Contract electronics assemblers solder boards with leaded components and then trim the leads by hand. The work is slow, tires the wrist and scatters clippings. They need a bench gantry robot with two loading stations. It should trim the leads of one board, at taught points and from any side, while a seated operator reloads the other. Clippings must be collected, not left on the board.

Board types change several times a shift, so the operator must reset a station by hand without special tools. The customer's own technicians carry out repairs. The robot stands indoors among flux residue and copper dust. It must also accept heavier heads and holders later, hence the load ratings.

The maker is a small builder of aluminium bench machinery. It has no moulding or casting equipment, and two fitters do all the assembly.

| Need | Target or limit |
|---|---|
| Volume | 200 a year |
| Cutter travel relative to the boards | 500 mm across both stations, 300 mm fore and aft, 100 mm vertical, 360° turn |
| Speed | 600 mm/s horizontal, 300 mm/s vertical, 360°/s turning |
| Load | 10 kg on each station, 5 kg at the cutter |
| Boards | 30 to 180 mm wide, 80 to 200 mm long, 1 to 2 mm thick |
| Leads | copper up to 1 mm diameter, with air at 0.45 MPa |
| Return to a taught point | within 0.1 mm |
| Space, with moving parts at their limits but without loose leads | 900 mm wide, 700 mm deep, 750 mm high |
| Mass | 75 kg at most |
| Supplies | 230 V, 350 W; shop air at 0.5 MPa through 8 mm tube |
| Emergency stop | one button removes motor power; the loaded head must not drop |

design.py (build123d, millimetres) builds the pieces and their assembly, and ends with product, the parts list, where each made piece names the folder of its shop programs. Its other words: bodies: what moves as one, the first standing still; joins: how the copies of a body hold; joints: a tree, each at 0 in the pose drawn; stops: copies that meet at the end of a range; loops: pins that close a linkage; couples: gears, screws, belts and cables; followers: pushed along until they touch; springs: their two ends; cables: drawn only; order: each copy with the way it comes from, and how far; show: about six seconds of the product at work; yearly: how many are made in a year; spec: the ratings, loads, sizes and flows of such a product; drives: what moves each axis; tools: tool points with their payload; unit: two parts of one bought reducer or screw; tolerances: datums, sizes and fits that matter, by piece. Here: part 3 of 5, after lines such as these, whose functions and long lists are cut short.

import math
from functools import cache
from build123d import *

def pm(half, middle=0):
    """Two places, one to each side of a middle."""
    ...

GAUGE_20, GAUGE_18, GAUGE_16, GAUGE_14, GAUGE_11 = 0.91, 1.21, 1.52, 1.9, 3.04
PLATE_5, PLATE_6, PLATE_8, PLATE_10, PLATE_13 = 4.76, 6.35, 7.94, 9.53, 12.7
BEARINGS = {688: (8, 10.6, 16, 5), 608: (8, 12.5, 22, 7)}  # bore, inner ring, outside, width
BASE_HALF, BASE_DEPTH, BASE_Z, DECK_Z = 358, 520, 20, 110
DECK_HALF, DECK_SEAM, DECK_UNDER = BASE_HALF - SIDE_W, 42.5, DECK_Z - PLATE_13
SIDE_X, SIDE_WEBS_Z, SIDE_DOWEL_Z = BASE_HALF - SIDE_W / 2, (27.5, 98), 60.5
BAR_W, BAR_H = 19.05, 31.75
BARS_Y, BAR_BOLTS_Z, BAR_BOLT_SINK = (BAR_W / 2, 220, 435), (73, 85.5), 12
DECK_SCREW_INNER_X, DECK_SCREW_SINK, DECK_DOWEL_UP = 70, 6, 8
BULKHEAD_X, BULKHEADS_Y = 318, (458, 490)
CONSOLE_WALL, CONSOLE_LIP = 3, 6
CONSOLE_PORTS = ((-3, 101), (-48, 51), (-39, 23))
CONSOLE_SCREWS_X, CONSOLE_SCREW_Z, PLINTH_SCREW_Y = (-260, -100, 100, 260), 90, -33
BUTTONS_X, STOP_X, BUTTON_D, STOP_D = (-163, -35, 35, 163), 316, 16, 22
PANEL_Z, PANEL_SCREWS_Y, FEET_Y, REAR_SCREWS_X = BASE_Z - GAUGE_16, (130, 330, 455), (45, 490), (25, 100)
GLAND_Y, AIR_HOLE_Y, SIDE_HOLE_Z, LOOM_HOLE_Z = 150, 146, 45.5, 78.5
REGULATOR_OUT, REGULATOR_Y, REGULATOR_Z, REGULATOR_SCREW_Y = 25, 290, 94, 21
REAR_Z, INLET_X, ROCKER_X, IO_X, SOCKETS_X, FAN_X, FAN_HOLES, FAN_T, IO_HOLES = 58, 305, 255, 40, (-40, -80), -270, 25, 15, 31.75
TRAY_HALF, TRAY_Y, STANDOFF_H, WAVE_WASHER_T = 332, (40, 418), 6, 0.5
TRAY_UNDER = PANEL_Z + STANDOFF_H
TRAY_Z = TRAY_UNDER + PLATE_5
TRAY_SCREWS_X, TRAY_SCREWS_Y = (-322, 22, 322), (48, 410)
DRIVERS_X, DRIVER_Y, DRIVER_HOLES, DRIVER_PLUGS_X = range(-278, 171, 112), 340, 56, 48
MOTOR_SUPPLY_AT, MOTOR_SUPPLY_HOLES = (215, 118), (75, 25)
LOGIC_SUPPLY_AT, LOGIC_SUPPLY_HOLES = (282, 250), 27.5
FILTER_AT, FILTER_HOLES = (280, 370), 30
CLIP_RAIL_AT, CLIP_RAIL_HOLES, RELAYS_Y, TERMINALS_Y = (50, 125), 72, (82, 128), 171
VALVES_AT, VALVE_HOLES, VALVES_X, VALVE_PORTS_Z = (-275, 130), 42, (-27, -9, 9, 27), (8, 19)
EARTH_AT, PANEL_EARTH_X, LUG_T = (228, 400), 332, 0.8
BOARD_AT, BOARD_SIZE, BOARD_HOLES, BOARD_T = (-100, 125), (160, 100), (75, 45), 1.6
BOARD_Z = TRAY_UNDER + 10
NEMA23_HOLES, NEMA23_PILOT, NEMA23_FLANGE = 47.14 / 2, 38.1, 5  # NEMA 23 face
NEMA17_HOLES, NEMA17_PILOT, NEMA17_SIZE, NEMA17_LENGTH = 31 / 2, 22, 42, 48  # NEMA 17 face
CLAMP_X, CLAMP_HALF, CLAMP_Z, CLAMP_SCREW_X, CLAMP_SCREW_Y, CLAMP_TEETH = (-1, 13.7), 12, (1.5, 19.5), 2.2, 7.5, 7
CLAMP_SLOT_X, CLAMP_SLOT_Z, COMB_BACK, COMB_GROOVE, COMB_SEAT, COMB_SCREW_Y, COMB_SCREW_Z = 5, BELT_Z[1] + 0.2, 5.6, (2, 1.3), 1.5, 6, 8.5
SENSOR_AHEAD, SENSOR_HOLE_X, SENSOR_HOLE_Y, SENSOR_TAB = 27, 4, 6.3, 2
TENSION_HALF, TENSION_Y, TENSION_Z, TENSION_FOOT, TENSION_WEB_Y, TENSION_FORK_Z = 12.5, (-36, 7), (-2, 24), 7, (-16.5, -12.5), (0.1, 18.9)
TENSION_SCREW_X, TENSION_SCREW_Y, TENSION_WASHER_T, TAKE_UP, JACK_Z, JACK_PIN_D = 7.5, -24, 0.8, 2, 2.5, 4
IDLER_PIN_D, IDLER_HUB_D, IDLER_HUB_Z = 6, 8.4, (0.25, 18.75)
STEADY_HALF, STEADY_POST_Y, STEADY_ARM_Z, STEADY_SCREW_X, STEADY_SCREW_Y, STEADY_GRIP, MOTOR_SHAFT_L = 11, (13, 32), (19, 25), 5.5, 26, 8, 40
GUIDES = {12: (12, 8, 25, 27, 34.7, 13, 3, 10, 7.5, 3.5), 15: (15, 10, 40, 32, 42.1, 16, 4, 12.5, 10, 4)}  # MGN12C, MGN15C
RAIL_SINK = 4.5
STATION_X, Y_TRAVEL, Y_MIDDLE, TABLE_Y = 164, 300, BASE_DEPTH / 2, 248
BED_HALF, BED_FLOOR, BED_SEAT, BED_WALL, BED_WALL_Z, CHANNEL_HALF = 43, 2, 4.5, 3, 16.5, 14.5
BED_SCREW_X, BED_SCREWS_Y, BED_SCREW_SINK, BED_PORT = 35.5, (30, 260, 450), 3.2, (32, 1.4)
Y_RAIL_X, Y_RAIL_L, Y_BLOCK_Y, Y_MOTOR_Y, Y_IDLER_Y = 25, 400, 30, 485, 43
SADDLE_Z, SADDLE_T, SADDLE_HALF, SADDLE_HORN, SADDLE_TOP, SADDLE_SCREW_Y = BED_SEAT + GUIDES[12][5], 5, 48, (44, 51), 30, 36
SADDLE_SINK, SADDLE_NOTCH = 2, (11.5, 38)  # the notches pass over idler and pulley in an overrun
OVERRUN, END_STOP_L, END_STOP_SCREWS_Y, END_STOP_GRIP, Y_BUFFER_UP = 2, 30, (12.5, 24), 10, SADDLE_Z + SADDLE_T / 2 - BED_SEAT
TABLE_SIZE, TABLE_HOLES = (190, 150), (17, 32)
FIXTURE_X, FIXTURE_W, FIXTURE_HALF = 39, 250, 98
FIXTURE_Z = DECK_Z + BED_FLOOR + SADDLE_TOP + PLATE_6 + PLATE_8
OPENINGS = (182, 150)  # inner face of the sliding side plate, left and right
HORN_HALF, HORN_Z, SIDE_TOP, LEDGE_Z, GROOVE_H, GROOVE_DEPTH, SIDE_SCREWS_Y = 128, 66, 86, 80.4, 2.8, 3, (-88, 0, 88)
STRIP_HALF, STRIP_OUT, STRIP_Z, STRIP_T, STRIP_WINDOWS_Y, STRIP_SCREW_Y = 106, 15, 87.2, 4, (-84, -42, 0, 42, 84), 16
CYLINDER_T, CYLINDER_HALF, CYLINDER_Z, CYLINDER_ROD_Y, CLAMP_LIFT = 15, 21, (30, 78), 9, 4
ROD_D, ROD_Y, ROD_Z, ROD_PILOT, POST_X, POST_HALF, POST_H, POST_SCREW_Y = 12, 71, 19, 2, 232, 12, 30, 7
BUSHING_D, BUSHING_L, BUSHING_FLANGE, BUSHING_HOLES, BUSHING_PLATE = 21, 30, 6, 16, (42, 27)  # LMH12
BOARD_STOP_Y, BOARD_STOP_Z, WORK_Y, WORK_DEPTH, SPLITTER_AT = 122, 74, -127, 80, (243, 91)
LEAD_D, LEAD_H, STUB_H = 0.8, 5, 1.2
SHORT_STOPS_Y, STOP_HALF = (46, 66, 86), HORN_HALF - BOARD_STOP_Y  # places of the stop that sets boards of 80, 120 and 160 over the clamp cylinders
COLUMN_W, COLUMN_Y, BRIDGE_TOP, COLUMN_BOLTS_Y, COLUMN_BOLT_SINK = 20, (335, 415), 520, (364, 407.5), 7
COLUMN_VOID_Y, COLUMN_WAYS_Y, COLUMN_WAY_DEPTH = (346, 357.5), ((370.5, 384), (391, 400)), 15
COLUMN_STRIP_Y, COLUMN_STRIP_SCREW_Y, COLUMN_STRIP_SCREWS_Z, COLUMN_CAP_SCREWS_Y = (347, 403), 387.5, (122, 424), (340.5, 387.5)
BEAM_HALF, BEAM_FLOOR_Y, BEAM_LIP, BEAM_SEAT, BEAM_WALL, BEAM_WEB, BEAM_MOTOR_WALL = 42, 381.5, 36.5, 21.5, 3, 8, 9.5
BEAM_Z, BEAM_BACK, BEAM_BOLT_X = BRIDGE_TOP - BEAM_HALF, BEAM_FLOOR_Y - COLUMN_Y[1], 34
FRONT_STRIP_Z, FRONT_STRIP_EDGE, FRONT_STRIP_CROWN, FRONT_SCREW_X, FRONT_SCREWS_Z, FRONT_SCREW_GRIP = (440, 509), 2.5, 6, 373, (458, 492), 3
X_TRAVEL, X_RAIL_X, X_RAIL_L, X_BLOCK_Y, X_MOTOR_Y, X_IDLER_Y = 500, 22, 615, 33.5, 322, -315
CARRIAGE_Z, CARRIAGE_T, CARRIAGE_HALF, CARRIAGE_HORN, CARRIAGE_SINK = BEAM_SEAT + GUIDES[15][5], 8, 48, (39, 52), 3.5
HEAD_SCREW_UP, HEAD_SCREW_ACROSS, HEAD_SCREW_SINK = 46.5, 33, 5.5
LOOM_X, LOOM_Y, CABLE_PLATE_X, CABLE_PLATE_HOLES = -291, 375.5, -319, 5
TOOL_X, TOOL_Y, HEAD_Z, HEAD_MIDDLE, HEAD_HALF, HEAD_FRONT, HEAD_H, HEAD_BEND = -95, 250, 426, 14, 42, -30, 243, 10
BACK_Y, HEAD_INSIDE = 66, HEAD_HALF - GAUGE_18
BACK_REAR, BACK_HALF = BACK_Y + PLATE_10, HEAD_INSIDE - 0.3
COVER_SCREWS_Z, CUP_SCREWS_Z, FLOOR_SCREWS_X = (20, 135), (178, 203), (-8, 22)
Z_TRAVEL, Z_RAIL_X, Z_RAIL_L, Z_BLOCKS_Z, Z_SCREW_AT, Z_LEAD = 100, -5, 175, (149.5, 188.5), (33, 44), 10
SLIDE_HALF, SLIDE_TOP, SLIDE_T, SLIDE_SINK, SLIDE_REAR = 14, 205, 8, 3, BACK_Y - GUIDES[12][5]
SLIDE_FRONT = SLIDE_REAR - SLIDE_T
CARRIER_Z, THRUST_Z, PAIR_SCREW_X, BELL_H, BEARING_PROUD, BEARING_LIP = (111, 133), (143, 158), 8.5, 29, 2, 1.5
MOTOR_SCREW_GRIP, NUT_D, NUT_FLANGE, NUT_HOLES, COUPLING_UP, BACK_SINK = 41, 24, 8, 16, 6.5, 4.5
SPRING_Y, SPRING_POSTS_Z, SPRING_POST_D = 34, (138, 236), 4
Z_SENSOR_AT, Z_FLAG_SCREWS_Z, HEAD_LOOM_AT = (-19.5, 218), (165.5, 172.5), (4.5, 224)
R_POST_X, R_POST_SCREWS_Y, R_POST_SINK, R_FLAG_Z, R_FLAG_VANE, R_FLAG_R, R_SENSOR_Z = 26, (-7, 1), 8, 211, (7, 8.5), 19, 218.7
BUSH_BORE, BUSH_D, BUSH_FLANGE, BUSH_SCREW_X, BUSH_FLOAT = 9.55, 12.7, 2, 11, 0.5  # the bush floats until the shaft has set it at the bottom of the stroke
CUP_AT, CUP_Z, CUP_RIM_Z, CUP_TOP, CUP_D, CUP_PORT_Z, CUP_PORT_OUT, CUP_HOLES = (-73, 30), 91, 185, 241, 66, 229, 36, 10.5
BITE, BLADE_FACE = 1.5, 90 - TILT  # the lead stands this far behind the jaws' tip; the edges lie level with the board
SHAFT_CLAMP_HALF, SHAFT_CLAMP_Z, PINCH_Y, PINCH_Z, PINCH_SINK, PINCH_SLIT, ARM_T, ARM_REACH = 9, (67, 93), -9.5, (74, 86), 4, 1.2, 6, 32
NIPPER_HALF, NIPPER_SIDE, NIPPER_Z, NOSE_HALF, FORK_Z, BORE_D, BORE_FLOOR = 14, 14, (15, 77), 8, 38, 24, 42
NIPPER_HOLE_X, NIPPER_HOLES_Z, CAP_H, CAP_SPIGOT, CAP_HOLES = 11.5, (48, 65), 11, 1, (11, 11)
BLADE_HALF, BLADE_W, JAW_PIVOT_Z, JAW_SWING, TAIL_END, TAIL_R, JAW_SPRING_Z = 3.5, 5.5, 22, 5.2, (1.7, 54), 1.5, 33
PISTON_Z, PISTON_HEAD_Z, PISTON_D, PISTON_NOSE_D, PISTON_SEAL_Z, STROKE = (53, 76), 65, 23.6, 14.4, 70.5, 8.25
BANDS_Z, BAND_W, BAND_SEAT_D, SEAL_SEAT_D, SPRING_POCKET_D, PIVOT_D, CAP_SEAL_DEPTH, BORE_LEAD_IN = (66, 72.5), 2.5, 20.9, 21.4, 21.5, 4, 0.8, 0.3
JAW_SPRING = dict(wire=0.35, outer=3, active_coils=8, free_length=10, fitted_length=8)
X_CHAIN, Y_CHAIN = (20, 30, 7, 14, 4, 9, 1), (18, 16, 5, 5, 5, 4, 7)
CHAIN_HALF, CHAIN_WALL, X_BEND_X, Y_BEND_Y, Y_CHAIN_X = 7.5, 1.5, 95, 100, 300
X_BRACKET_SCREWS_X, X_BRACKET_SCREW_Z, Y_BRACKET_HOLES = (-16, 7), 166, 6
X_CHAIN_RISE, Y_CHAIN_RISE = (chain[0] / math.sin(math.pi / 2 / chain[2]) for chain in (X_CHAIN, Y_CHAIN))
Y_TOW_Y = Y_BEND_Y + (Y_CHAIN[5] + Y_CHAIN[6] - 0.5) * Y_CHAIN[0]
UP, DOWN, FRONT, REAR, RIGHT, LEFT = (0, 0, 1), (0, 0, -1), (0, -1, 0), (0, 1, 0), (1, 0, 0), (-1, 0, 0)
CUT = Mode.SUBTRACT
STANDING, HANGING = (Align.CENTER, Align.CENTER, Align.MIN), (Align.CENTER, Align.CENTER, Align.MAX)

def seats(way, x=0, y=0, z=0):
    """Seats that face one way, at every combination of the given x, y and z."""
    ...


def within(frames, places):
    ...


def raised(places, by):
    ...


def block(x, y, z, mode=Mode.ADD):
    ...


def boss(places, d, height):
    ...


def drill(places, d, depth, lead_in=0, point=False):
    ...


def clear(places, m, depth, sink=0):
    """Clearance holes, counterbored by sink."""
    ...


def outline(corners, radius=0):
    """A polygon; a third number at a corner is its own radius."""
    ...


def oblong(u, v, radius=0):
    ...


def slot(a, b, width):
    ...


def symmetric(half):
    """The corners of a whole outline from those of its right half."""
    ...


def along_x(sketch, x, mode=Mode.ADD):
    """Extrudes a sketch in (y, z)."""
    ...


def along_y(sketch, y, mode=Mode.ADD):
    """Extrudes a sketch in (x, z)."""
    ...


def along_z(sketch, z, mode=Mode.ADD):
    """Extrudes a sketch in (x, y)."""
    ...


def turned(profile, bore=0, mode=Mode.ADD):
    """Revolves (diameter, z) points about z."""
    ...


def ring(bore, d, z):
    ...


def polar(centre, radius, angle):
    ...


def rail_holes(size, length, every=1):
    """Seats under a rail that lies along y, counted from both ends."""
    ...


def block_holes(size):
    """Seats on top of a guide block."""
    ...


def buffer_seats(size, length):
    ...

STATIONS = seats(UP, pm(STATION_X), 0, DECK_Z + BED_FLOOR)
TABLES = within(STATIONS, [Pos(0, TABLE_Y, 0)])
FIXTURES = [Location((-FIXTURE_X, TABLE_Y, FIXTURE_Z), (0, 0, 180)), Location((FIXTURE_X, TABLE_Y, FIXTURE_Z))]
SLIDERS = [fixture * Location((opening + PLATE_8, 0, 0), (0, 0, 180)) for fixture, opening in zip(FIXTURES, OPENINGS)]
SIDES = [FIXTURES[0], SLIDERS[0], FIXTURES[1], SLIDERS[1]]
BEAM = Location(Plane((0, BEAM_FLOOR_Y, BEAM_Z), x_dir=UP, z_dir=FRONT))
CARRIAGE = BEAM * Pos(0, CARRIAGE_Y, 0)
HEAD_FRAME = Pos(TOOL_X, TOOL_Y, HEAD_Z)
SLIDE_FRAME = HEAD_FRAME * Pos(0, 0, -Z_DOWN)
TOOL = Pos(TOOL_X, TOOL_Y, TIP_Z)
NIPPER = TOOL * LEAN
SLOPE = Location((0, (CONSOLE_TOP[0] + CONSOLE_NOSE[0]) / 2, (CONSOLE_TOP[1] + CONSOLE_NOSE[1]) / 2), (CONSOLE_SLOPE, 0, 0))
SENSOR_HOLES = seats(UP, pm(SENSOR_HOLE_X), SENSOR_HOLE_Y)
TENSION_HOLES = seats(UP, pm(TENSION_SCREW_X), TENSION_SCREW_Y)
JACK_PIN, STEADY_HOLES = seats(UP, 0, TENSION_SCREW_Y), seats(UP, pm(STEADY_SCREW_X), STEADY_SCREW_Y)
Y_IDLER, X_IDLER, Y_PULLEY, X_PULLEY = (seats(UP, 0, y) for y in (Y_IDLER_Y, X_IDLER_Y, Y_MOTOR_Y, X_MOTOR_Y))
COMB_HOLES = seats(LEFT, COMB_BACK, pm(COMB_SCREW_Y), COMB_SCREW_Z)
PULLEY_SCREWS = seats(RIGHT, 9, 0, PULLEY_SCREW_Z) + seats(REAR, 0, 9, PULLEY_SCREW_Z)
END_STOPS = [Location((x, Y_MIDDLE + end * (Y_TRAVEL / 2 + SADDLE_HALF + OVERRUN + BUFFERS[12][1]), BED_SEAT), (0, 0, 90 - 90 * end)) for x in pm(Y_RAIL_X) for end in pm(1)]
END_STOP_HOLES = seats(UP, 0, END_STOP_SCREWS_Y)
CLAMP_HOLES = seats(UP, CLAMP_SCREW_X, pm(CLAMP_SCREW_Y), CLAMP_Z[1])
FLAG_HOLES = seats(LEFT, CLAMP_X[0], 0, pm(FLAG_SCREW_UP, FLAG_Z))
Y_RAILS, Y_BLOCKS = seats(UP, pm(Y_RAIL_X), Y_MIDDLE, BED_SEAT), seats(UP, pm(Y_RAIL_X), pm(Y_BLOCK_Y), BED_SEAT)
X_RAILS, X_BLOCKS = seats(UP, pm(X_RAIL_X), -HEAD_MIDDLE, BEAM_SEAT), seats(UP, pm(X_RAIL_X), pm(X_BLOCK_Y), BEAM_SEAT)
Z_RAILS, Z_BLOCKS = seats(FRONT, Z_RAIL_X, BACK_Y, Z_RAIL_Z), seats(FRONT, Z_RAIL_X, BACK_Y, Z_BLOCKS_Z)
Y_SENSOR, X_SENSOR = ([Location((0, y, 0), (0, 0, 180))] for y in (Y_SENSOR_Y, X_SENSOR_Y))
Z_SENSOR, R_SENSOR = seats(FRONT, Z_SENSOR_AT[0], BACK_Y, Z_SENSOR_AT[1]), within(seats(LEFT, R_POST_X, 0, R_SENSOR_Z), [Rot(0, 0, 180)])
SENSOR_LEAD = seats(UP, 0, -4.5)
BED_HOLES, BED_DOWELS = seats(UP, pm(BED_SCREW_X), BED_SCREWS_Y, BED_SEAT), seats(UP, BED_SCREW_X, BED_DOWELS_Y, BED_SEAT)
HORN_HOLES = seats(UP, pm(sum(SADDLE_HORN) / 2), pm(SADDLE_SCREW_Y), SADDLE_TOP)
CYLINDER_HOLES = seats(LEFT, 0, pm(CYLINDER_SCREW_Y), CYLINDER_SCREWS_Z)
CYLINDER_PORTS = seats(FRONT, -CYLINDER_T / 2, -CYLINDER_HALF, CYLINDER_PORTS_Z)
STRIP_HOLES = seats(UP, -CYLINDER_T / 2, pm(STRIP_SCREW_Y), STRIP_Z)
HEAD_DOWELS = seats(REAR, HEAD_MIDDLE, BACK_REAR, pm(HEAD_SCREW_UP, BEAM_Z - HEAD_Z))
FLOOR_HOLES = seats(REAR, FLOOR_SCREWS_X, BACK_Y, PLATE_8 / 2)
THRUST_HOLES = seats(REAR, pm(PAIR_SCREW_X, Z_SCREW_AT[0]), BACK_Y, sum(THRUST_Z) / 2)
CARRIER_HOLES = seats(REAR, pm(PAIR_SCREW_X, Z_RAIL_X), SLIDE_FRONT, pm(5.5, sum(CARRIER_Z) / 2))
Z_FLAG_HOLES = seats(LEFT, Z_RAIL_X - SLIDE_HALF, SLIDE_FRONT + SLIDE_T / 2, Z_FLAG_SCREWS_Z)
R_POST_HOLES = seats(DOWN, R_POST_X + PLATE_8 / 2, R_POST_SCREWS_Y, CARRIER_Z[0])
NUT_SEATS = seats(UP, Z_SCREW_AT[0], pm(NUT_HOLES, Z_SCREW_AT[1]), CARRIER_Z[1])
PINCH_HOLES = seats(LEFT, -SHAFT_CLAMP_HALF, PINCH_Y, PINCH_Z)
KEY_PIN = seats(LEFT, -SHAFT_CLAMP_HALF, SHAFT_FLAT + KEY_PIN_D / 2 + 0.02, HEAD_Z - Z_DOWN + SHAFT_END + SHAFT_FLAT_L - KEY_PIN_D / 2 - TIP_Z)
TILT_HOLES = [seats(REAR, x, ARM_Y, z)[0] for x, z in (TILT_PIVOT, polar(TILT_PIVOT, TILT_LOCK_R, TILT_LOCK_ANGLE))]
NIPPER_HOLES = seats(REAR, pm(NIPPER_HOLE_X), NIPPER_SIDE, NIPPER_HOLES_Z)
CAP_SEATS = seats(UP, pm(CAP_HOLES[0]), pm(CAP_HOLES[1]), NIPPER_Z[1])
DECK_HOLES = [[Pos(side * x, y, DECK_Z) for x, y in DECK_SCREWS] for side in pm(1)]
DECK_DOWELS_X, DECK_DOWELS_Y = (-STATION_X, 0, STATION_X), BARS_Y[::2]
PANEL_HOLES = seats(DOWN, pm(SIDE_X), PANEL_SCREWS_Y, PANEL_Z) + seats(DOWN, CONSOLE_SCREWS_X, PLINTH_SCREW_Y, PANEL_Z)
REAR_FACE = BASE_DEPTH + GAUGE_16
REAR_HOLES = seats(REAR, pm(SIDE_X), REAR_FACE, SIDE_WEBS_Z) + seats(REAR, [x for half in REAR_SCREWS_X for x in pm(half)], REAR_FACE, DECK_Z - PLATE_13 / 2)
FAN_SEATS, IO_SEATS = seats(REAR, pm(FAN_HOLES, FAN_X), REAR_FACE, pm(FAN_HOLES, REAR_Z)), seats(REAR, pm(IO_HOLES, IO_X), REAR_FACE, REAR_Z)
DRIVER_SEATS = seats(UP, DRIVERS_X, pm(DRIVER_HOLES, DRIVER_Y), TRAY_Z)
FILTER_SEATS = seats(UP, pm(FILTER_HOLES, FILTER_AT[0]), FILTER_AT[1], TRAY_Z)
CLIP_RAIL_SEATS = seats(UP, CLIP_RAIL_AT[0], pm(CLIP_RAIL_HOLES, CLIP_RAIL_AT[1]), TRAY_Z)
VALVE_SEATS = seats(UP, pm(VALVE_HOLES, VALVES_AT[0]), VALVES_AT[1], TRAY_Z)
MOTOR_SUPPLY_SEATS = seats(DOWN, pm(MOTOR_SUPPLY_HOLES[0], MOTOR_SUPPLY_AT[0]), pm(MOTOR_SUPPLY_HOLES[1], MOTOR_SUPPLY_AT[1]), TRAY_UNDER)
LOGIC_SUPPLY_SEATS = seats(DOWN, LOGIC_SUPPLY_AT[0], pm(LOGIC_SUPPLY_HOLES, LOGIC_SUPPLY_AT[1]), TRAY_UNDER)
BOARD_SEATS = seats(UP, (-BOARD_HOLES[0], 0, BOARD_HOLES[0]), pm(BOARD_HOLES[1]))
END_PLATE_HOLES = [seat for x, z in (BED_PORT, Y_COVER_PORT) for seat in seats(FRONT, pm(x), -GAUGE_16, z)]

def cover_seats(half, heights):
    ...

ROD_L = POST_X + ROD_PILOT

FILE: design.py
@cache
def guide_rod():
    with BuildPart() as rod:
        turned(((ROD_D - 1, 0), (ROD_D, 0.5), (ROD_D, ROD_L - 0.5), (ROD_D - 1, ROD_L)))
        drill(seats(DOWN), 5, 12)
    return rod.part


@cache
def ball_bushing():
    with BuildPart() as bushing:
        along_z(outline(symmetric([(7, -BUSHING_PLATE[0] / 2), (BUSHING_PLATE[1] / 2, -10), (BUSHING_PLATE[1] / 2, 10), (7, BUSHING_PLATE[0] / 2)]), 5), (0, BUSHING_FLANGE))
        boss(seats(DOWN), BUSHING_D, BUSHING_L - BUSHING_FLANGE)
        drill(seats(UP, 0, 0, BUSHING_FLANGE), ROD_D + 0.04, BUSHING_L)
        clear(seats(UP, 0, pm(BUSHING_HOLES), BUSHING_FLANGE), 4, BUSHING_FLANGE)
    return bushing.part


@cache
def cylinder_body():
    with BuildPart() as body:
        along_z(oblong((-CYLINDER_T, 0), pm(CYLINDER_HALF), 1), CYLINDER_Z)
        block((-CYLINDER_T, 3 - CYLINDER_T), pm(1.5), CYLINDER_Z, CUT)
        drill(seats(UP, -CYLINDER_T / 2, pm(CYLINDER_ROD_Y), CYLINDER_Z[1]), 6.06, 20)
        drill(seats(UP, -CYLINDER_T / 2, pm(CYLINDER_ROD_Y), 55 + CLAMP_LIFT), 10.06, 11)
        clear(raised(CYLINDER_HOLES, CYLINDER_T), 3, CYLINDER_T)
        drill(CYLINDER_PORTS, 5, 4.5)
    return body.part


@cache
def cylinder_rods():
    with BuildPart() as rods:
        block((0.5 - CYLINDER_T, -0.5), pm(CYLINDER_HALF - 0.5), (STRIP_Z - 6, STRIP_Z))
        boss(seats(DOWN, -CYLINDER_T / 2, pm(CYLINDER_ROD_Y), STRIP_Z), 6, 35)
        boss(seats(DOWN, -CYLINDER_T / 2, pm(CYLINDER_ROD_Y), 55), 10, 6)
        drill(STRIP_HOLES, 3, 6)
    return rods.part


@cache
def speed_elbow():
    with BuildPart() as elbow:
        turned(((5, -3.5), (5, 0), (8, 0), (8, 3), (9.5, 3), (9.5, 13), (4, 13), (4, 16), (7, 16), (7, 20)))
        boss(seats(LEFT, 0, 0, 8), 8.5, 12)
        drill(seats(LEFT, -12, 0, 8), 4, 12)
        drill(seats(DOWN, 0, 0, -3.5), 2, 12)
    return elbow.part


@cache
def air_splitter():
    with BuildPart() as splitter:
        turned(((4, -7), (4, 0), (11, 0), (11, 42, 2)))
        for z in (22, 35):
            boss(seats(REAR, 0, -6, z), 9, 18)
    return splitter.part


@cache
def work_board(opening, windows, rows):
    """A soldered board, its uncut leads up; windows is the number of routed openings in its row."""
    width = opening - PLATE_8 + 2 * GROOVE_DEPTH - 0.4
    with BuildPart() as board:
        block(pm(width / 2), (0, WORK_DEPTH), (0, BOARD_T))
        if windows > 3:
            for k in range(windows):
                block(pm(3.5, 11 * k - 55), (30, 48), (0, BOARD_T), CUT)
        else:
            for k in range(windows):
                block((5, 23), pm(8, 16 + 24 * k), (0, BOARD_T), CUT)
                block((2, 26), pm(7, 16 + 24 * k), (-12, 0))
        for y in (12, 66):
            block((48, 62), pm(5, y), (-8, 0))
            boss(seats(DOWN, (-58, -44), y), 7, 9)
        boss(seats(UP, (-60, -54, -46, -40, -13, -7, -1, 27, 39, 51, 57), rows, BOARD_T), LEAD_D, LEAD_H)
    return board.part


@cache
def blade(side):
    """One blade of the set, standing open. Its jaw lies to one side, its tail to the other."""
    thick, mid = pm(BLADE_HALF), JAW_PIVOT_Z
    flip = lambda corners: outline([(side * c[0], *c[1:]) for c in corners])
    swing = Pos(0, 0, mid) * Rot(side * JAW_SWING, 0, 0) * Pos(0, 0, -mid)
    with BuildPart() as shut:
        along_x(flip([(0, 0), (1.5, 0), (BLADE_W, 9, 10), (BLADE_W, mid - 2), (0, mid - 2)]), thick)
        along_x(flip([(-1, mid + 2), (-BLADE_W, mid + 2), (-BLADE_W, mid + 8), (-TAIL_END[0] - TAIL_R, TAIL_END[1]), (TAIL_R - TAIL_END[0], TAIL_END[1])]), thick)
        boss(seats(RIGHT, -BLADE_HALF, -side * TAIL_END[0], TAIL_END[1]), 2 * TAIL_R, 2 * BLADE_HALF)
        boss(seats(RIGHT, -BLADE_HALF, 0, mid), 2 * BLADE_W - 0.4, 2 * BLADE_HALF)
        drill(seats(RIGHT if side > 0 else LEFT, side * BLADE_HALF, 0, mid), 2 * BLADE_W - 0.2, BLADE_HALF + 0.02)
        drill(seats(RIGHT, BLADE_HALF, 0, mid), PIVOT_D, 2 * BLADE_HALF)
        face = Plane.XY.rotated((0, BLADE_FACE, 0)).location
        extrude(Pos(-BLADE_HALF, 0, 0) * face * oblong((0, 8), pm(8)), 15, both=True, mode=CUT)
        extrude(Pos(-BLADE_HALF, 0, 0) * face * outline([(-0.2, 0), (-4, 2), (-14, 2), (-14, -2), (-4, -2)]), 8, mode=CUT)  # bevel of the edge
    with BuildPart() as part:
        add(swing * shut.part)
        drill(seats(REAR if side > 0 else FRONT, 0, 0, JAW_SPRING_Z), JAW_SPRING["outer"] + 0.5, JAW_SPRING["fitted_length"] / 2)
    return part.part


@cache
def guide_band():
    with BuildPart() as band:
        ring(BAND_SEAT_D, BORE_D - 0.06, (0, BAND_W - 0.1))
        block((0, BORE_D), pm(0.5), (0, BAND_W), CUT)
    return band.part


@cache
def cup_lid():
    with BuildPart() as lid:
        turned(((73, CUP_RIM_Z), (77, CUP_RIM_Z + 3), (77, CUP_RIM_Z + 24, 2), (66, CUP_RIM_Z + 27), (50, CUP_TOP, 3)))
        along_y(outline(symmetric([(13, CUP_RIM_Z + 20), (11, CUP_TOP - 0.5, 10)])), pm(CUP_PORT_OUT))
        drill(seats(DOWN, 0, 0, CUP_RIM_Z), CUP_D, 18)
        drill(seats(DOWN, 0, 10, CUP_RIM_Z), 24, 30)
        for way, y, reach in ((FRONT, -15, -CUP_PORT_OUT), (REAR, 10, CUP_PORT_OUT)):
            drill(seats(DOWN, 0, y, CUP_RIM_Z), 10, CUP_PORT_Z - CUP_RIM_Z + 5)
            drill(seats(way, 0, reach, CUP_PORT_Z), 8, abs(reach - y))
            drill(seats(way, 0, reach, CUP_PORT_Z), 13, 8)
        drill(seats(UP, pm(CUP_HOLES), 0, CUP_TOP), 4, 9)
    return lid.part


@cache
def cup_screen():
    with BuildPart() as basket:
        boss(seats(UP, z=CUP_RIM_Z - 6), 24, 36)
        drill(seats(UP, z=CUP_RIM_Z + 30), 22, 35)
        for half_x, half_y in ((12, 5), (5, 12)):
            block(pm(half_x), pm(half_y), (CUP_RIM_Z - 2, CUP_RIM_Z + 15), CUT)
    return basket.part


@cache
def cup_bowl():
    top = CUP_RIM_Z + 16.4
    with BuildPart() as bowl:
        turned(((CUP_D - 4, CUP_Z, 22), (CUP_D, CUP_RIM_Z - 4), (CUP_D + 3, CUP_RIM_Z - 4), (CUP_D + 3, CUP_RIM_Z), (CUP_D, CUP_RIM_Z), (CUP_D, top)))
        with Locations((0, 0, CUP_Z + 26)), PolarLocations(CUP_D / 2 - 1.2, 12):
            Box(3.4, 2, CUP_RIM_Z - CUP_Z - 29, align=STANDING)
        turned(((CUP_D - 10, CUP_Z + 3, 19), (CUP_D - 6, top)), mode=CUT)
    return bowl.part


# Bought parts of the base

@cache
def regulator():
    with BuildPart() as unit:
        along_z(oblong(pm(15), pm(15), 5), (-32, -GAUGE_11))
        turned(((14, -42), (22, -38), (22, -5), (20, -5), (20, 8), (19.5, 8), (18, 36, 3)))
        boss(seats(REAR, 0, -29, -18), 13, 58)
        drill(seats(REAR, 0, 29, -18), 6, 58)
        drill(seats(RIGHT, 15, 0, -18), 10, 7)
    return unit.part


GAUGE = ((10, -6), (10, 0), (12, 0), (12, 5), (36, 5, 2), (36, 26, 1), (32, 26), (32, 24.5))


def pendant_plan(inset=0):
    return outline(symmetric([(28 - inset, inset - 88, 9), (29 - inset, 5, 30), (34 - inset, 24, 20), (34 - inset, 88 - inset, 12)]))


@cache
def pendant_back():
    with BuildPart() as shell:
        along_z(pendant_plan(), (0, 8))
        chamfer(shell.faces().sort_by(Axis.Z)[0].edges(), 3)
    return shell.part


@cache
def pendant_case():
    with BuildPart() as shell:
        along_z(pendant_plan(), (8, 24))
        fillet(shell.faces().sort_by(Axis.Z)[-1].edges(), 4)
        along_z(oblong(pm(23), (-59, 29), 2), (23, 24), CUT)
        along_z(oblong(pm(24), (38, 76), 2), (22, 24), CUT)
    return shell.part


@cache
def pendant_keys():
    with BuildPart() as pad:
        along_z(oblong(pm(23), (-59, 29), 2), (23, 23.5))
        with Locations((0, -21, 23.5)), GridLocations(8.8, 10.4, 5, 7):
            Box(7.2, 8, 1.3, align=STANDING)
        with Locations((0, 22, 23.5)), GridLocations(15, 1, 3, 1):
            Box(12, 8, 1.3, align=STANDING)
    return pad.part


@cache
def pendant_screen():
    with BuildPart() as screen:
        along_z(oblong(pm(24), (38, 76), 2), (22, 23))
    return screen.part


@cache
def pendant_plug():
    with BuildPart() as plug:
        along_z(outline(symmetric([(13, -88), (13, -100), (7, -106), (6, -116)]), 1.5), (8.5, 19.5))  # D-sub 9
        boss(seats(FRONT, 0, -116, 14), 7.5, 8)
        boss(seats(FRONT, pm(10.5), -100, 14), 4, 15)
    return plug.part


@cache
def stepper_driver():
    with BuildPart() as driver:
        block(pm(37.75), pm(59), (0, 3))
        block(pm(37.75), pm(51), (3, 34))
        block((37.75, DRIVER_PLUGS_X), pm(45), (8, 22))
        for x in range(-30, 31, 10):
            block(pm(3, x), pm(51), (3, 9), CUT)
        clear(seats(UP, 0, pm(DRIVER_HOLES), 3), 4, 3)
    return driver.part


@cache
def motor_supply():
    with BuildPart() as supply:
        block(pm(107.5), pm(57.5), (0, 30))
        block((-107.5, -92), pm(57.5), (22, 30), CUT)
        drill(seats(UP, 55, 0, 30), 56, 1.5)
        drill(seats(DOWN, pm(MOTOR_SUPPLY_HOLES[0]), pm(MOTOR_SUPPLY_HOLES[1])), 4, 4)
    return supply.part


@cache
def logic_supply():
    with BuildPart() as supply:
        block(pm(41), pm(49.5), (0, 30))
        block(pm(41), (35, 49.5), (22, 30), CUT)
        drill(seats(DOWN, 0, pm(LOGIC_SUPPLY_HOLES)), 3, 4)
    return supply.part


@cache
def mains_filter():
    with BuildPart() as can:
        along_z(oblong(pm(22), pm(22), 3), (0, 29))
        along_z(slot((-FILTER_HOLES, 0), (FILTER_HOLES, 0), 12), (0, 1))
        for x in pm(8):
            block(pm(3, x), pm(30), pm(0.5, 18.5))
        clear(seats(UP, pm(FILTER_HOLES), 0, 1), 4, 1)
    return can.part


@cache
def clip_rail():  # EN 60715, 35 x 7.5
    with BuildPart() as rail:
        along_y(outline(symmetric([(13.5, 0), (13.5, 6.5), (17.5, 6.5), (17.5, 7.5), (12.5, 7.5), (12.5, 1)])), pm(CLIP_RAIL_HOLES + 8))
        clear(seats(UP, 0, pm(CLIP_RAIL_HOLES), 1), 4, 1)
    return rail.part


@cache
def rail_device(width, half, shoulder, half_top, height):
    with BuildPart() as device:
        along_y(outline(symmetric([(17.55, 7.5), (17.55, 6.45), (16.9, 6.45), (17.7, 4), (half, 4), (half, shoulder), (half_top, shoulder), (half_top, height)])), pm(width / 2))
    return device.part


@cache
def valve_manifold():
    """Nipper and ejector use one outlet of their 5/2 valves, and the other is plugged; each station's valve clamps by one and lifts by the other."""
    with BuildPart() as manifold:
        block(pm(VALVE_HOLES + 6), pm(25), (0, 3))
        block(pm(VALVE_HOLES - 5), pm(25), (3, 25))
        for x in VALVES_X:
            block(pm(8, x), (-48, 22), (25, 51))
        boss(seats(REAR, VALVES_X, 25, VALVE_PORTS_Z[1]) + seats(REAR, VALVES_X[2:], 25, VALVE_PORTS_Z[0]), 9.5, 10)
        boss(seats(REAR, VALVES_X[:2], 25, VALVE_PORTS_Z[0]), 8, 2)
        clear(seats(UP, pm(VALVE_HOLES), 0, 3), 4, 3)
    return manifold.part


@cache
def fan():
    with BuildPart() as unit:
        along_z(oblong(pm(30), pm(30), 4), (-FAN_T, 0))
        drill(seats(UP), 57, FAN_T)
        boss(seats(DOWN, 0, 0, -1), 24, 13)
        with Locations((0, 0, -7.5)), PolarLocations(20, 7):
            Box(18, 12, 1, rotation=(40, 0, 0))
        drill(seats(UP, pm(FAN_HOLES), pm(FAN_HOLES)), 4.3, FAN_T)
    return unit.part


@cache
def mains_inlet():  # IEC C14
    with BuildPart() as inlet:
        along_z(oblong(pm(15.5), pm(17.5), 2), (0, 2.5))
        block(pm(13.6), pm(15.6), (-29, 0))
        along_y(outline(symmetric([(14.1, -GAUGE_16 - 0.05), (13.6, -7)])), pm(4))
        for side in pm(1):
            block((side * 12.2, side * 12.9), pm(5), (-12, -0.5), CUT)
        along_z(outline(symmetric([(11.5, -12), (11.5, -1), (7, 4)])), (-14, 2.5), CUT)
        for x, y in ((-7, -6), (0, -2), (7, -6)):
            block(pm(1, x), pm(2, y), (-14, -1))
    return inlet.part


@cache
def rocker_switch():
    with BuildPart() as switch:
        block(pm(10.5), pm(7.5), (0, 2))
        block(pm(9.5), pm(6.35), (-11, 0))
        block(pm(3.9), pm(2.4), (-17.1, -11))
        along_y(outline([(-8.3, 2), (8.3, 2), (8.3, 5), (-8.3, 3)]), pm(5))
    return switch.part


@cache
def io_socket():  # D-sub 37
    with BuildPart() as socket:
        along_z(oblong(pm(34.7), pm(6.3), 1), (-5, 0))
        along_z(outline(symmetric([(26, -4), (27.4, 4)]), 2), (-10, 6))
        drill(seats(UP, pm(IO_HOLES)), 3, 5)
    return socket.part


# Places

def chain_headings(chain, shift=0):
    """Each link's angle from the lower run, once the bend has rolled on by shift links."""
    bend, lower = chain[2], chain[3] + chain[4]
    return [180 * min(max((k + 0.5 - lower - shift) / bend, 0), 1) for k in range(sum(chain[2:]))]


def chain_places(chain, frame):
    pin, places = (-(chain[3] + chain[4]) * chain[0], CHAIN_HALF), []
    for heading in chain_headings(chain):
        places.append(frame * Location((pin[0], 0, pin[1]), (0, -heading, 0)))
        pin = polar(pin, chain[0], heading)
    return places


def chain_ends(links):
    return [links[0], links[-1] * Rot(180, 0, 0)]


def both_sides(x, y, z):
    """Seats that face away from the middle, or toward it if x is negative."""
    return seats(LEFT, -x, y, z) + seats(RIGHT, x, y, z)


def behind(places, by):
    """Seats on the far side of a wall."""
    return within(places, seats(DOWN, z=-by))


def on_head(places):
    return within([HEAD_FRAME], places)


def on_slide(places):
    return within([SLIDE_FRAME], places)


def pair_places(at, z):
    return seats(UP, *at, (z[0] + BEARING_LIP, z[1] + BEARING_PROUD - BEARINGS[608][3]))


def between_pair(at, z):
    return raised(pair_places(at, z)[:1], BEARINGS[608][3])


HERE = [Location()]
X_LINKS = chain_places(X_CHAIN, Pos(X_BEND_X, LOOM_Y, BRIDGE_TOP))
Y_LINKS = [chain_places(Y_CHAIN, Location((x, Y_BEND_Y, DECK_Z), (0, 0, -90))) for x in pm(Y_CHAIN_X)]
DRIVEN_ENDS = within(STATIONS, Y_PULLEY) + within([BEAM], X_PULLEY)
MOTORS = raised(DRIVEN_ENDS[:2], -BED_FLOOR - PLATE_13) + raised(DRIVEN_ENDS[2:], -BEAM_MOTOR_WALL)
IDLERS = within(STATIONS, Y_IDLER) + within([BEAM], X_IDLER)
RIDERS = TABLES + [CARRIAGE]
SENSORS = within(STATIONS, Y_SENSOR) + within([BEAM], X_SENSOR) + on_head(Z_SENSOR) + on_slide(R_SENSOR)
END_PLATES = within(STATIONS, [Location(), Location((0, BASE_DEPTH, 0), (0, 0, 180))])
POSTS = within(FIXTURES, seats(UP, POST_X, pm(ROD_Y)))
REARWARD = (1, -1)  # the way of y that points to the rear, on the left and the right sliding side plate
REAR_BUSHINGS = [slider * seats(LEFT, 0, way * ROD_Y, ROD_Z)[0] for slider, way in zip(SLIDERS, REARWARD)]
FRONT_BUSHINGS = [slider * seats(LEFT, 0, -way * ROD_Y, ROD_Z)[0] for slider, way in zip(SLIDERS, REARWARD)]
LOCKS = [slider * Pos(-BUSHING_FLANGE, way * ROD_Y, ROD_Z) for slider, way in zip(SLIDERS, REARWARD)]
BOARD_STOPS = [side * Pos(PLATE_8, way * BOARD_STOP_Y, 0) for side, way in zip(SIDES, (-1, 1, 1, -1))]
SHORT_STOPS = [fixture * Pos(PLATE_8, way * SHORT_STOPS_Y[0], 0) for fixture, way in zip(FIXTURES, pm(1))]
WORK = [Pos(side * (FIXTURE_X + (opening + PLATE_8) / 2), TABLE_Y + WORK_Y, FIXTURE_Z + LEDGE_Z) for side, opening in zip(pm(1), OPENINGS)]
Y_BRACKETS = [Location((side * (FIXTURE_X + FIXTURE_W), Y_TOW_Y, DECK_Z + Y_CHAIN_RISE), (0, 0, 90 - 90 * side)) for side in pm(1)]
BELLS = on_head(seats(UP, *Z_SCREW_AT, THRUST_Z[1])) + on_slide(seats(UP, 0, 0, CARRIER_Z[1]))
HEAD_MOTORS = within(BELLS, seats(DOWN, z=BELL_H))
CUP = on_head(seats(UP, *CUP_AT))
REGULATOR = Location((-BASE_HALF - REGULATOR_OUT, REGULATOR_Y, REGULATOR_Z), (0, 0, 180))

FRAME_EARTH = seats(REAR, CONSOLE_SCREWS_X[-1], BARS_Y[-1] + BAR_W / 2, CONSOLE_SCREW_Z)
PENDANT = [Pos(250, 46, DECK_Z)]

PLACES = {
    # Base
    "Left side rail": HERE,
    "Right side rail": HERE,
    "Cross bar": seats(UP, 0, BARS_Y),
    "Cross bar screw": both_sides(BASE_HALF - BAR_BOLT_SINK, BARS_Y, BAR_BOLTS_Z),
    "Left deck": HERE,
    "Middle deck": HERE,
    "Right deck": HERE,
    "Deck screw": raised(DECK_HOLES[0] + DECK_HOLES[1], -DECK_SCREW_SINK),
    "Deck dowel": seats(UP, DECK_DOWELS_X, DECK_DOWELS_Y, DECK_UNDER + DECK_DOWEL_UP - 20),
    "Console": HERE,
    "Console screw": seats(REAR, CONSOLE_SCREWS_X, BAR_W, CONSOLE_SCREW_Z),
    "Console cap": seats(UP, pm(BASE_HALF + GAUGE_14 / 2)),
    "Console cap screw": [seat for y, z in CONSOLE_PORTS for seat in both_sides(BASE_HALF + GAUGE_14, y, z)],
    "Push button": within([SLOPE], seats(UP, BUTTONS_X)),
    "Button nut": within([SLOPE], seats(DOWN, BUTTONS_X, 0, -CONSOLE_WALL)),
    "Emergency stop switch": within([SLOPE], seats(UP, STOP_X)),
    "Emergency stop button": within([SLOPE], seats(UP, STOP_X)),
    "Stop switch nut": within([SLOPE], seats(DOWN, STOP_X, 0, -CONSOLE_WALL)),
    "Bottom panel": HERE,
    "Tray standoff": seats(UP, TRAY_SCREWS_X, TRAY_SCREWS_Y, PANEL_Z),
    "Bottom panel screw": PANEL_HOLES,
    "Foot": seats(DOWN, pm(SIDE_X), FEET_Y, BASE_Z),
    "Rear panel": HERE,
    "Rear panel screw": REAR_HOLES,
    "Mains inlet": seats(REAR, INLET_X, REAR_FACE, REAR_Z),
    "Mains switch": seats(REAR, ROCKER_X, REAR_FACE, REAR_Z),
    "IO socket": seats(REAR, IO_X, BASE_DEPTH, REAR_Z),
    "IO socket screw": IO_SEATS,
    "Round socket": seats(REAR, SOCKETS_X, REAR_FACE, REAR_Z),
    "Socket nut": seats(FRONT, SOCKETS_X, BASE_DEPTH, REAR_Z),
    "Fan": seats(REAR, FAN_X, BASE_DEPTH, REAR_Z),
    "Fan screw": FAN_SEATS,
    "Fan nut": behind(FAN_SEATS, GAUGE_16 + FAN_T),
    "Tray": HERE,
    "Tray screw": seats(UP, TRAY_SCREWS_X, TRAY_SCREWS_Y, TRAY_Z),
    "Board standoff": within(seats(UP, *BOARD_AT, TRAY_UNDER), BOARD_SEATS),
    "Motion board": seats(UP, *BOARD_AT, BOARD_Z),
    "Board screw": within(seats(UP, *BOARD_AT, BOARD_Z + BOARD_T), BOARD_SEATS),
    "Stepper driver": seats(UP, DRIVERS_X, DRIVER_Y, TRAY_Z),
    "Driver screw": raised(DRIVER_SEATS, 3),
    "Motor supply": seats(UP, *MOTOR_SUPPLY_AT, TRAY_Z),
    "Motor supply washer": MOTOR_SUPPLY_SEATS,
    "Motor supply screw": raised(MOTOR_SUPPLY_SEATS, WAVE_WASHER_T),
    "Logic supply": seats(UP, *LOGIC_SUPPLY_AT, TRAY_Z),
    "Logic supply washer": LOGIC_SUPPLY_SEATS,
    "Logic supply screw": raised(LOGIC_SUPPLY_SEATS, WAVE_WASHER_T),
    "Mains filter": seats(UP, *FILTER_AT, TRAY_Z),
    "Clip rail": seats(UP, *CLIP_RAIL_AT, TRAY_Z),
    "Stop relay": seats(UP, CLIP_RAIL_AT[0], RELAYS_Y, TRAY_Z),
    "Terminal block": seats(UP, CLIP_RAIL_AT[0], TERMINALS_Y, TRAY_Z),
    "Tray part screw": raised(FILTER_SEATS + CLIP_RAIL_SEATS, 1),
    "Earth lug": seats(UP, *EARTH_AT, TRAY_Z) + seats(FRONT, PANEL_EARTH_X, BASE_DEPTH, REAR_Z) + FRAME_EARTH,
    "Earth screw": seats(UP, *EARTH_AT, TRAY_Z + LUG_T),
    "Earth stud": seats(REAR, PANEL_EARTH_X, REAR_FACE, REAR_Z),
    "Frame earth stud": behind(FRAME_EARTH, BAR_W),
    "Earth nut": seats(FRONT, PANEL_EARTH_X, BASE_DEPTH - LUG_T, REAR_Z) + raised(FRAME_EARTH, LUG_T),
    "Valve manifold": seats(UP, *VALVES_AT, TRAY_Z),
    "Manifold screw": raised(VALVE_SEATS, 3),
    "Pendant gland": seats(RIGHT, BASE_HALF, GLAND_Y, SIDE_HOLE_Z),
    "Loom grommet": seats(RIGHT, -DECK_HALF, sum(COLUMN_WAYS_Y[0]) / 2, LOOM_HOLE_Z),
    "Motor lead grommet": seats(RIGHT, -DECK_HALF, sum(COLUMN_WAYS_Y[1]) / 2, LOOM_HOLE_Z),
    "Air line grommet": seats(LEFT, -BASE_HALF, AIR_HOLE_Y, SIDE_HOLE_Z),
    "Deck fitting": seats(UP, pm(BULKHEAD_X), BULKHEADS_Y, DECK_Z),
    "Regulator bracket": [REGULATOR * Pos(-REGULATOR_OUT, 0, 0)],
    "Regulator bracket screw": seats(LEFT, -BASE_HALF - GAUGE_11, pm(REGULATOR_SCREW_Y, REGULATOR_Y), SIDE_DOWEL_Z),
    "Regulator": [REGULATOR],
    "Regulator ring": [REGULATOR],
    "Pressure gauge": within([REGULATOR], seats(RIGHT, 15, 0, -18)),
    "Pendant back": PENDANT,
    "Pendant case": PENDANT,
    "Pendant keys": PENDANT,
    "Pendant screen": PENDANT,
    "Pendant plug": PENDANT,
    # Belt drives: Y1, Y2, X
    "Belt motor": MOTORS,
    "Belt motor rotor": MOTORS,
    "Belt motor screw": within(MOTORS, seats(DOWN, pm(NEMA23_HOLES), pm(NEMA23_HOLES), -NEMA23_FLANGE)),
    "Pulley": DRIVEN_ENDS,
    "Pulley set screw": within(DRIVEN_ENDS, raised(PULLEY_SCREWS, -0.5)),
    "Pulley steady": DRIVEN_ENDS,
    "Steady screw": within(DRIVEN_ENDS, raised(STEADY_HOLES, STEADY_GRIP)),
    "Steady bearing inner": raised(DRIVEN_ENDS, STEADY_ARM_Z[1] - BEARINGS[688][3]),
    "Steady bearing outer": raised(DRIVEN_ENDS, STEADY_ARM_Z[1] - BEARINGS[688][3]),
    "Y belt": STATIONS,
    "X belt": [BEAM],
    "Tension block": IDLERS,
    "Tension washer": within(IDLERS, raised(TENSION_HOLES, TENSION_FOOT)),
    "Tension screw": within(IDLERS, raised(TENSION_HOLES, TENSION_FOOT + TENSION_WASHER_T)),
    "Jack pin": within(IDLERS, raised(JACK_PIN, TENSION_FOOT - 16.5)),
    "Jack screw": within(IDLERS, seats(FRONT, 0, TENSION_SCREW_Y - JACK_PIN_D / 2 - 10, JACK_Z)),
    "Idler pin": raised(IDLERS, TENSION_Z[0]),
    "Idler": IDLERS,
    "Idler hub": raised(IDLERS, IDLER_HUB_Z[0]),
    "Belt clamp": RIDERS,
    "Belt comb": RIDERS,
    "Comb set screw": within(RIDERS, raised(COMB_HOLES, 8 - COMB_SEAT)),
    "Home flag": RIDERS,
    "Flag screw": within(RIDERS, raised(FLAG_HOLES, GAUGE_20)),
    "Home sensor": SENSORS,
    "Sensor screw": within(SENSORS, raised(SENSOR_HOLES, SENSOR_TAB)),
    # Y modules
    "Y bed": STATIONS,
    "Bed screw": within(STATIONS, raised(BED_HOLES, -BED_SCREW_SINK)),
    "Bed dowel": within(STATIONS, raised(BED_DOWELS, -16)),
    "Y rail": within(STATIONS, Y_RAILS),
    "Y rail screw": within(within(STATIONS, Y_RAILS), raised(rail_holes(12, Y_RAIL_L, 2), GUIDES[12][1] - RAIL_SINK)),
    "Y block": within(TABLES, Y_BLOCKS),
    "Y buffer": within(within(STATIONS, END_STOPS), seats(FRONT, z=Y_BUFFER_UP)),
    "End stop": within(STATIONS, END_STOPS),
    "End stop screw": within(within(STATIONS, END_STOPS), raised(END_STOP_HOLES, END_STOP_GRIP)),
    "Saddle": TABLES,
    "Saddle screw": within(within(TABLES, Y_BLOCKS), raised(block_holes(12), SADDLE_T - SADDLE_SINK)),
    "Y clamp screw": within(TABLES, raised(CLAMP_HOLES, SADDLE_Z + SADDLE_T - CLAMP_Z[1])),
    "Y cover": STATIONS,
    "Y end plate": END_PLATES,
    "End plate screw": within(END_PLATES, END_PLATE_HOLES),
    "Table plate": TABLES,
    "Table screw": within(TABLES, raised(HORN_HOLES, PLATE_6)),
    # Fixtures
    "Fixture base": FIXTURES,
    "Fixture screw": within(FIXTURES, seats(UP, pm(TABLE_HOLES[0], STATION_X - FIXTURE_X), pm(TABLE_HOLES[1]))),
    "Fixed side plate": FIXTURES,
    "Side plate screw": within(FIXTURES, seats(DOWN, PLATE_8 / 2 + 0.5, SIDE_SCREWS_Y, -PLATE_8)),
    "Guide rod": within(FIXTURES, seats(RIGHT, PLATE_8 - ROD_PILOT, pm(ROD_Y), ROD_Z)),
    "Rod screw": within(FIXTURES, seats(LEFT, 0, pm(ROD_Y), ROD_Z)),
    "Rod post": POSTS,
    "Post screw": within(POSTS, seats(DOWN, PLATE_8 / 2, pm(POST_SCREW_Y), -PLATE_8)),
    "Post set screw": within(POSTS, seats(UP, PLATE_8 / 2, 0, POST_H)),
    "Sliding side plate": SLIDERS,
    "Ball bushing": [seat for pair in zip(FRONT_BUSHINGS, REAR_BUSHINGS) for seat in pair],
    "Bushing screw": within(FRONT_BUSHINGS, seats(UP, 0, pm(BUSHING_HOLES), BUSHING_FLANGE)),
    "Lock block": LOCKS,
    "Lock block screw": within(REAR_BUSHINGS, seats(UP, 0, pm(BUSHING_HOLES), BUSHING_FLANGE + PLATE_8)),
    "Thumb screw": within(LOCKS, seats(UP, -PLATE_8 / 2, 0, ROD_D / 2 + 10)),
    "Board stop": BOARD_STOPS,
    "Board stop screw": within(BOARD_STOPS, seats(RIGHT, PLATE_5, 0, BOARD_STOP_Z)),
    "Short board stop": SHORT_STOPS,
    "Short stop screw": within(SHORT_STOPS, seats(RIGHT, PLATE_5, 0, BOARD_STOP_Z)),
    "Clamp cylinder": SIDES,
    "Clamp cylinder rods": SIDES,
    "Cylinder screw": within(SIDES, raised(CYLINDER_HOLES, CYLINDER_T)),
    "Speed elbow": within(SIDES, CYLINDER_PORTS),
    "Clamp strip": SIDES,
    "Strip screw": within(SIDES, raised(STRIP_HOLES, STRIP_T)),
    "Air splitter": seats(UP, pm(FIXTURE_X + SPLITTER_AT[0]), TABLE_Y + SPLITTER_AT[1], FIXTURE_Z),
    "Left workpiece": WORK[:1],
    "Right workpiece": WORK[1:],
    "Y chain bracket": Y_BRACKETS,
    "Y bracket screw": both_sides(FIXTURE_X + FIXTURE_W + GAUGE_11, pm(Y_BRACKET_HOLES, Y_TOW_Y), FIXTURE_Z - PLATE_8 / 2),
    "Y chain link": [link for links in Y_LINKS for link in links[1:-1]],
    "Y chain end": [end for links in Y_LINKS for end in chain_ends(links)],
    "Y chain screw": [end * Pos(Y_CHAIN[0] / 2, 0, CHAIN_WALL - CHAIN_HALF) for links in Y_LINKS for end in chain_ends(links)],
    # Bridge
    "Left column": HERE,
    "Right column": HERE,
    "Column screw": both_sides(BASE_HALF + COLUMN_W - COLUMN_BOLT_SINK, COLUMN_BOLTS_Y, SIDE_WEBS_Z),
    "Column dowel": both_sides(BASE_HALF - 12, COLUMN_BOLTS_Y, SIDE_DOWEL_Z),
    "Column strip": seats(UP, pm(BASE_HALF - GAUGE_16 / 2)),
    "Column strip screw": both_sides(GAUGE_16 - BASE_HALF, COLUMN_STRIP_SCREW_Y, COLUMN_STRIP_SCREWS_Z),
    "Column cap": seats(UP, pm(BASE_HALF + COLUMN_W / 2), 0, BRIDGE_TOP),
    "Column cap screw": seats(UP, pm(BASE_HALF + COLUMN_W / 2), COLUMN_CAP_SCREWS_Y, BRIDGE_TOP + GAUGE_16),
    "Beam": [BEAM],
    "Beam screw": both_sides(BASE_HALF + COLUMN_W - COLUMN_BOLT_SINK, COLUMN_BOLTS_Y, pm(BEAM_BOLT_X, BEAM_Z)),
    "Sensor lead grommet": raised(within(SENSORS[2:3], SENSOR_LEAD), -BEAM_MOTOR_WALL),
    "Beam grommet": [Location((LOOM_X, LOOM_Y, BRIDGE_TOP), (0, 0, 90))],
    "X rail": within([BEAM], X_RAILS),
    "X rail screw": within(within([BEAM], X_RAILS), raised(rail_holes(15, X_RAIL_L, 2), GUIDES[15][1] - RAIL_SINK)),
    "X block": within([CARRIAGE], X_BLOCKS),
    "X buffer": within(within([BEAM], X_RAILS), buffer_seats(15, X_RAIL_L)),
    "X carriage": [CARRIAGE],
    "Carriage screw": within(within([CARRIAGE], X_BLOCKS), raised(block_holes(15), CARRIAGE_T - CARRIAGE_SINK)),
    "Belt post": [CARRIAGE],
    "X clamp screw": within([CARRIAGE], raised(CLAMP_HOLES, CARRIAGE_Z + CARRIAGE_T - CARRIAGE_SINK - 2 - CLAMP_Z[1])),
    "Front strip": HERE,
    "Front strip screw": seats(FRONT, pm(FRONT_SCREW_X), COLUMN_Y[0] - FRONT_SCREW_GRIP, FRONT_SCREWS_Z),
    "Cable plate": seats(UP, CABLE_PLATE_X, LOOM_Y, BRIDGE_TOP),
    "Cable plate screw": seats(UP, pm(CABLE_PLATE_HOLES, CABLE_PLATE_X), LOOM_Y, BRIDGE_TOP + GAUGE_16),
    "X chain link": X_LINKS[1:-1],
    "X chain end": chain_ends(X_LINKS),
    "X chain screw": within(chain_ends(X_LINKS), seats(UP, X_CHAIN[0] / 2, 0, CHAIN_WALL - CHAIN_HALF)),
    "X chain bracket": [Location((TOOL_X, TOOL_Y + BACK_REAR, BRIDGE_TOP + X_CHAIN_RISE), (0, 0, 90))],
    "X bracket screw": on_head(seats(REAR, X_BRACKET_SCREWS_X, BACK_REAR + GAUGE_11, X_BRACKET_SCREW_Z)),
    # Head
    "Back plate": [HEAD_FRAME],
    "Head grommet": on_head(seats(REAR, HEAD_LOOM_AT[0], BACK_REAR, HEAD_LOOM_AT[1])),
    "Head dowel": on_head(raised(HEAD_DOWELS, -6)),
    "Head screw": within([CARRIAGE], seats(DOWN, pm(HEAD_SCREW_UP), pm(HEAD_SCREW_ACROSS), CARRIAGE_Z + HEAD_SCREW_SINK)),
    "Z rail": on_head(Z_RAILS),
    "Z rail screw": within(on_head(Z_RAILS), raised(rail_holes(12, Z_RAIL_L, 2), GUIDES[12][1] - RAIL_SINK)),
    "Z block": on_slide(Z_BLOCKS),
    "Z buffer": within(on_head(Z_RAILS), buffer_seats(12, Z_RAIL_L)),
    "Head floor": [HEAD_FRAME],
    "Guide bush": [HEAD_FRAME],
    "Bush screw": on_head(seats(DOWN, pm(BUSH_SCREW_X), 0, -BUSH_FLANGE)),
    "Floor screw": on_head(raised(FLOOR_HOLES, PLATE_10 - BACK_SINK)),
    "Thrust block": [HEAD_FRAME],
    "Thrust block screw": on_head(raised(THRUST_HOLES, PLATE_10 - BACK_SINK)),
    "Ball screw": on_head(seats(UP, *Z_SCREW_AT)),
    "Ball nut": on_slide(seats(UP, *Z_SCREW_AT)),
    "Ball nut screw": on_slide(raised(NUT_SEATS, NUT_FLANGE - 4.2)),
    "Z bearing inner": on_head(pair_places(Z_SCREW_AT, THRUST_Z)),
    "Z bearing outer": on_head(pair_places(Z_SCREW_AT, THRUST_Z)),
    "Z spacer": on_head(between_pair(Z_SCREW_AT, THRUST_Z)),
    "Z outer spacer": on_head(between_pair(Z_SCREW_AT, THRUST_Z)),
    "Lock nut": raised(BELLS, BEARING_PROUD),
    "Coupling": raised(BELLS, COUPLING_UP),
    "Motor bell": BELLS,
    "Z motor": HEAD_MOTORS[:1],
    "Z motor rotor": HEAD_MOTORS[:1],
    "R motor": HEAD_MOTORS[1:],
    "R motor rotor": HEAD_MOTORS[1:],
    "Head motor screw": within(BELLS, seats(DOWN, pm(NEMA17_HOLES), pm(NEMA17_HOLES), BELL_H - MOTOR_SCREW_GRIP)),
    "Z slide": [SLIDE_FRAME],
    "Slide screw": within(on_slide(Z_BLOCKS), raised(block_holes(12), SLIDE_T - SLIDE_SINK)),
    "Z carrier": [SLIDE_FRAME],
    "Carrier screw": on_slide(raised(CARRIER_HOLES, SLIDE_T)),
    "Z flag": [SLIDE_FRAME],
    "Z flag screw": on_slide(raised(Z_FLAG_HOLES, GAUGE_20)),
    "Lower spring post": on_slide(seats(FRONT, Z_RAIL_X, SLIDE_FRONT, SPRING_POSTS_Z[0])),
    "Upper spring post": on_head(seats(FRONT, Z_RAIL_X, BACK_Y, SPRING_POSTS_Z[1])),
    "Z spring": on_slide(seats(UP, Z_RAIL_X, SPRING_Y, SPRING_POSTS_Z[0] + SPRING_POST_D / 2)),
    "R shaft": [SLIDE_FRAME],
    "R bearing inner": on_slide(pair_places((0, 0), CARRIER_Z)),
    "R bearing outer": on_slide(pair_places((0, 0), CARRIER_Z)),
    "R spacer": on_slide(between_pair((0, 0), CARRIER_Z)),
    "R outer spacer": on_slide(between_pair((0, 0), CARRIER_Z)),
    "R flag": on_slide(seats(UP, 0, 0, R_FLAG_Z)),
    "R flag set screw": on_slide(seats(LEFT, -7, 0, R_FLAG_Z + 3.5)),
    "R sensor post": [SLIDE_FRAME],
    "Sensor post screw": on_slide(raised(R_POST_HOLES, -R_POST_SINK)),
    "Head cover": [HEAD_FRAME],
    "Head lid": [HEAD_FRAME],
    "Head cover screw": on_head(cover_seats(HEAD_HALF, COVER_SCREWS_Z) + cover_seats(HEAD_HALF, CUP_SCREWS_Z)[2:]),
    "Cup bracket": on_head([Location((HEAD_MIDDLE - HEAD_HALF, BACK_Y + PLATE_10 / 2, CUP_TOP + GAUGE_11), (0, 0, 180))]),
    "Cup bracket screw": on_head(cover_seats(HEAD_HALF + GAUGE_11, CUP_SCREWS_Z)[:2]),
    "Cup lid": CUP,
    "Cup screw": within(CUP, seats(UP, pm(CUP_HOLES), 0, CUP_TOP + GAUGE_11)),
    "Cup screen": within(CUP, seats(UP, 0, 10)),
    "Cup seal": raised(CUP, CUP_RIM_Z + 17.2),
    "Offcut cup": CUP,
    "Hose fitting": within(CUP, seats(FRONT, 0, -CUP_PORT_OUT, CUP_PORT_Z)),
    "Ejector": within(CUP, seats(REAR, 0, CUP_PORT_OUT, CUP_PORT_Z)),
    # Tool
    "Shaft clamp": [TOOL],
    "Pinch screw": within([TOOL], raised(PINCH_HOLES, -PINCH_SINK)),
    "Key pin": within([TOOL], raised(KEY_PIN, -17)),
    "Nipper holder": [NIPPER],
    "Tilt screw": within([TOOL], raised(TILT_HOLES, ARM_T)),
    "Nipper body": [NIPPER],
    "Nipper screw": within([NIPPER], raised(NIPPER_HOLES, PLATE_6)),
    "Piston": [NIPPER],
    "Piston seal": raised([NIPPER], PISTON_SEAL_Z),
    "Piston band": within([NIPPER], seats(UP, z=[z + 0.05 for z in BANDS_Z])),
    "Piston spring": raised([NIPPER], BORE_FLOOR),
    "Nipper cap": [NIPPER],
    "Cap seal": raised([NIPPER], NIPPER_Z[1] - 0.4),
    "Nipper cap screw": within([NIPPER], raised(CAP_SEATS, CAP_H)),
    "Nipper fitting": raised([NIPPER], NIPPER_Z[1] + CAP_H),
    "Rear blade": [NIPPER],
    "Front blade": [NIPPER],
    "Jaw spring": within([NIPPER], seats(REAR, 0, -JAW_SPRING["fitted_length"] / 2, JAW_SPRING_Z)),
    "Pivot screw": within([NIPPER], seats(LEFT, -NOSE_HALF, 0, JAW_PIVOT_Z)),
    "Pivot nut": within([NIPPER], seats(RIGHT, NOSE_HALF, 0, JAW_PIVOT_Z)),
    "Nozzle bracket": [NIPPER],
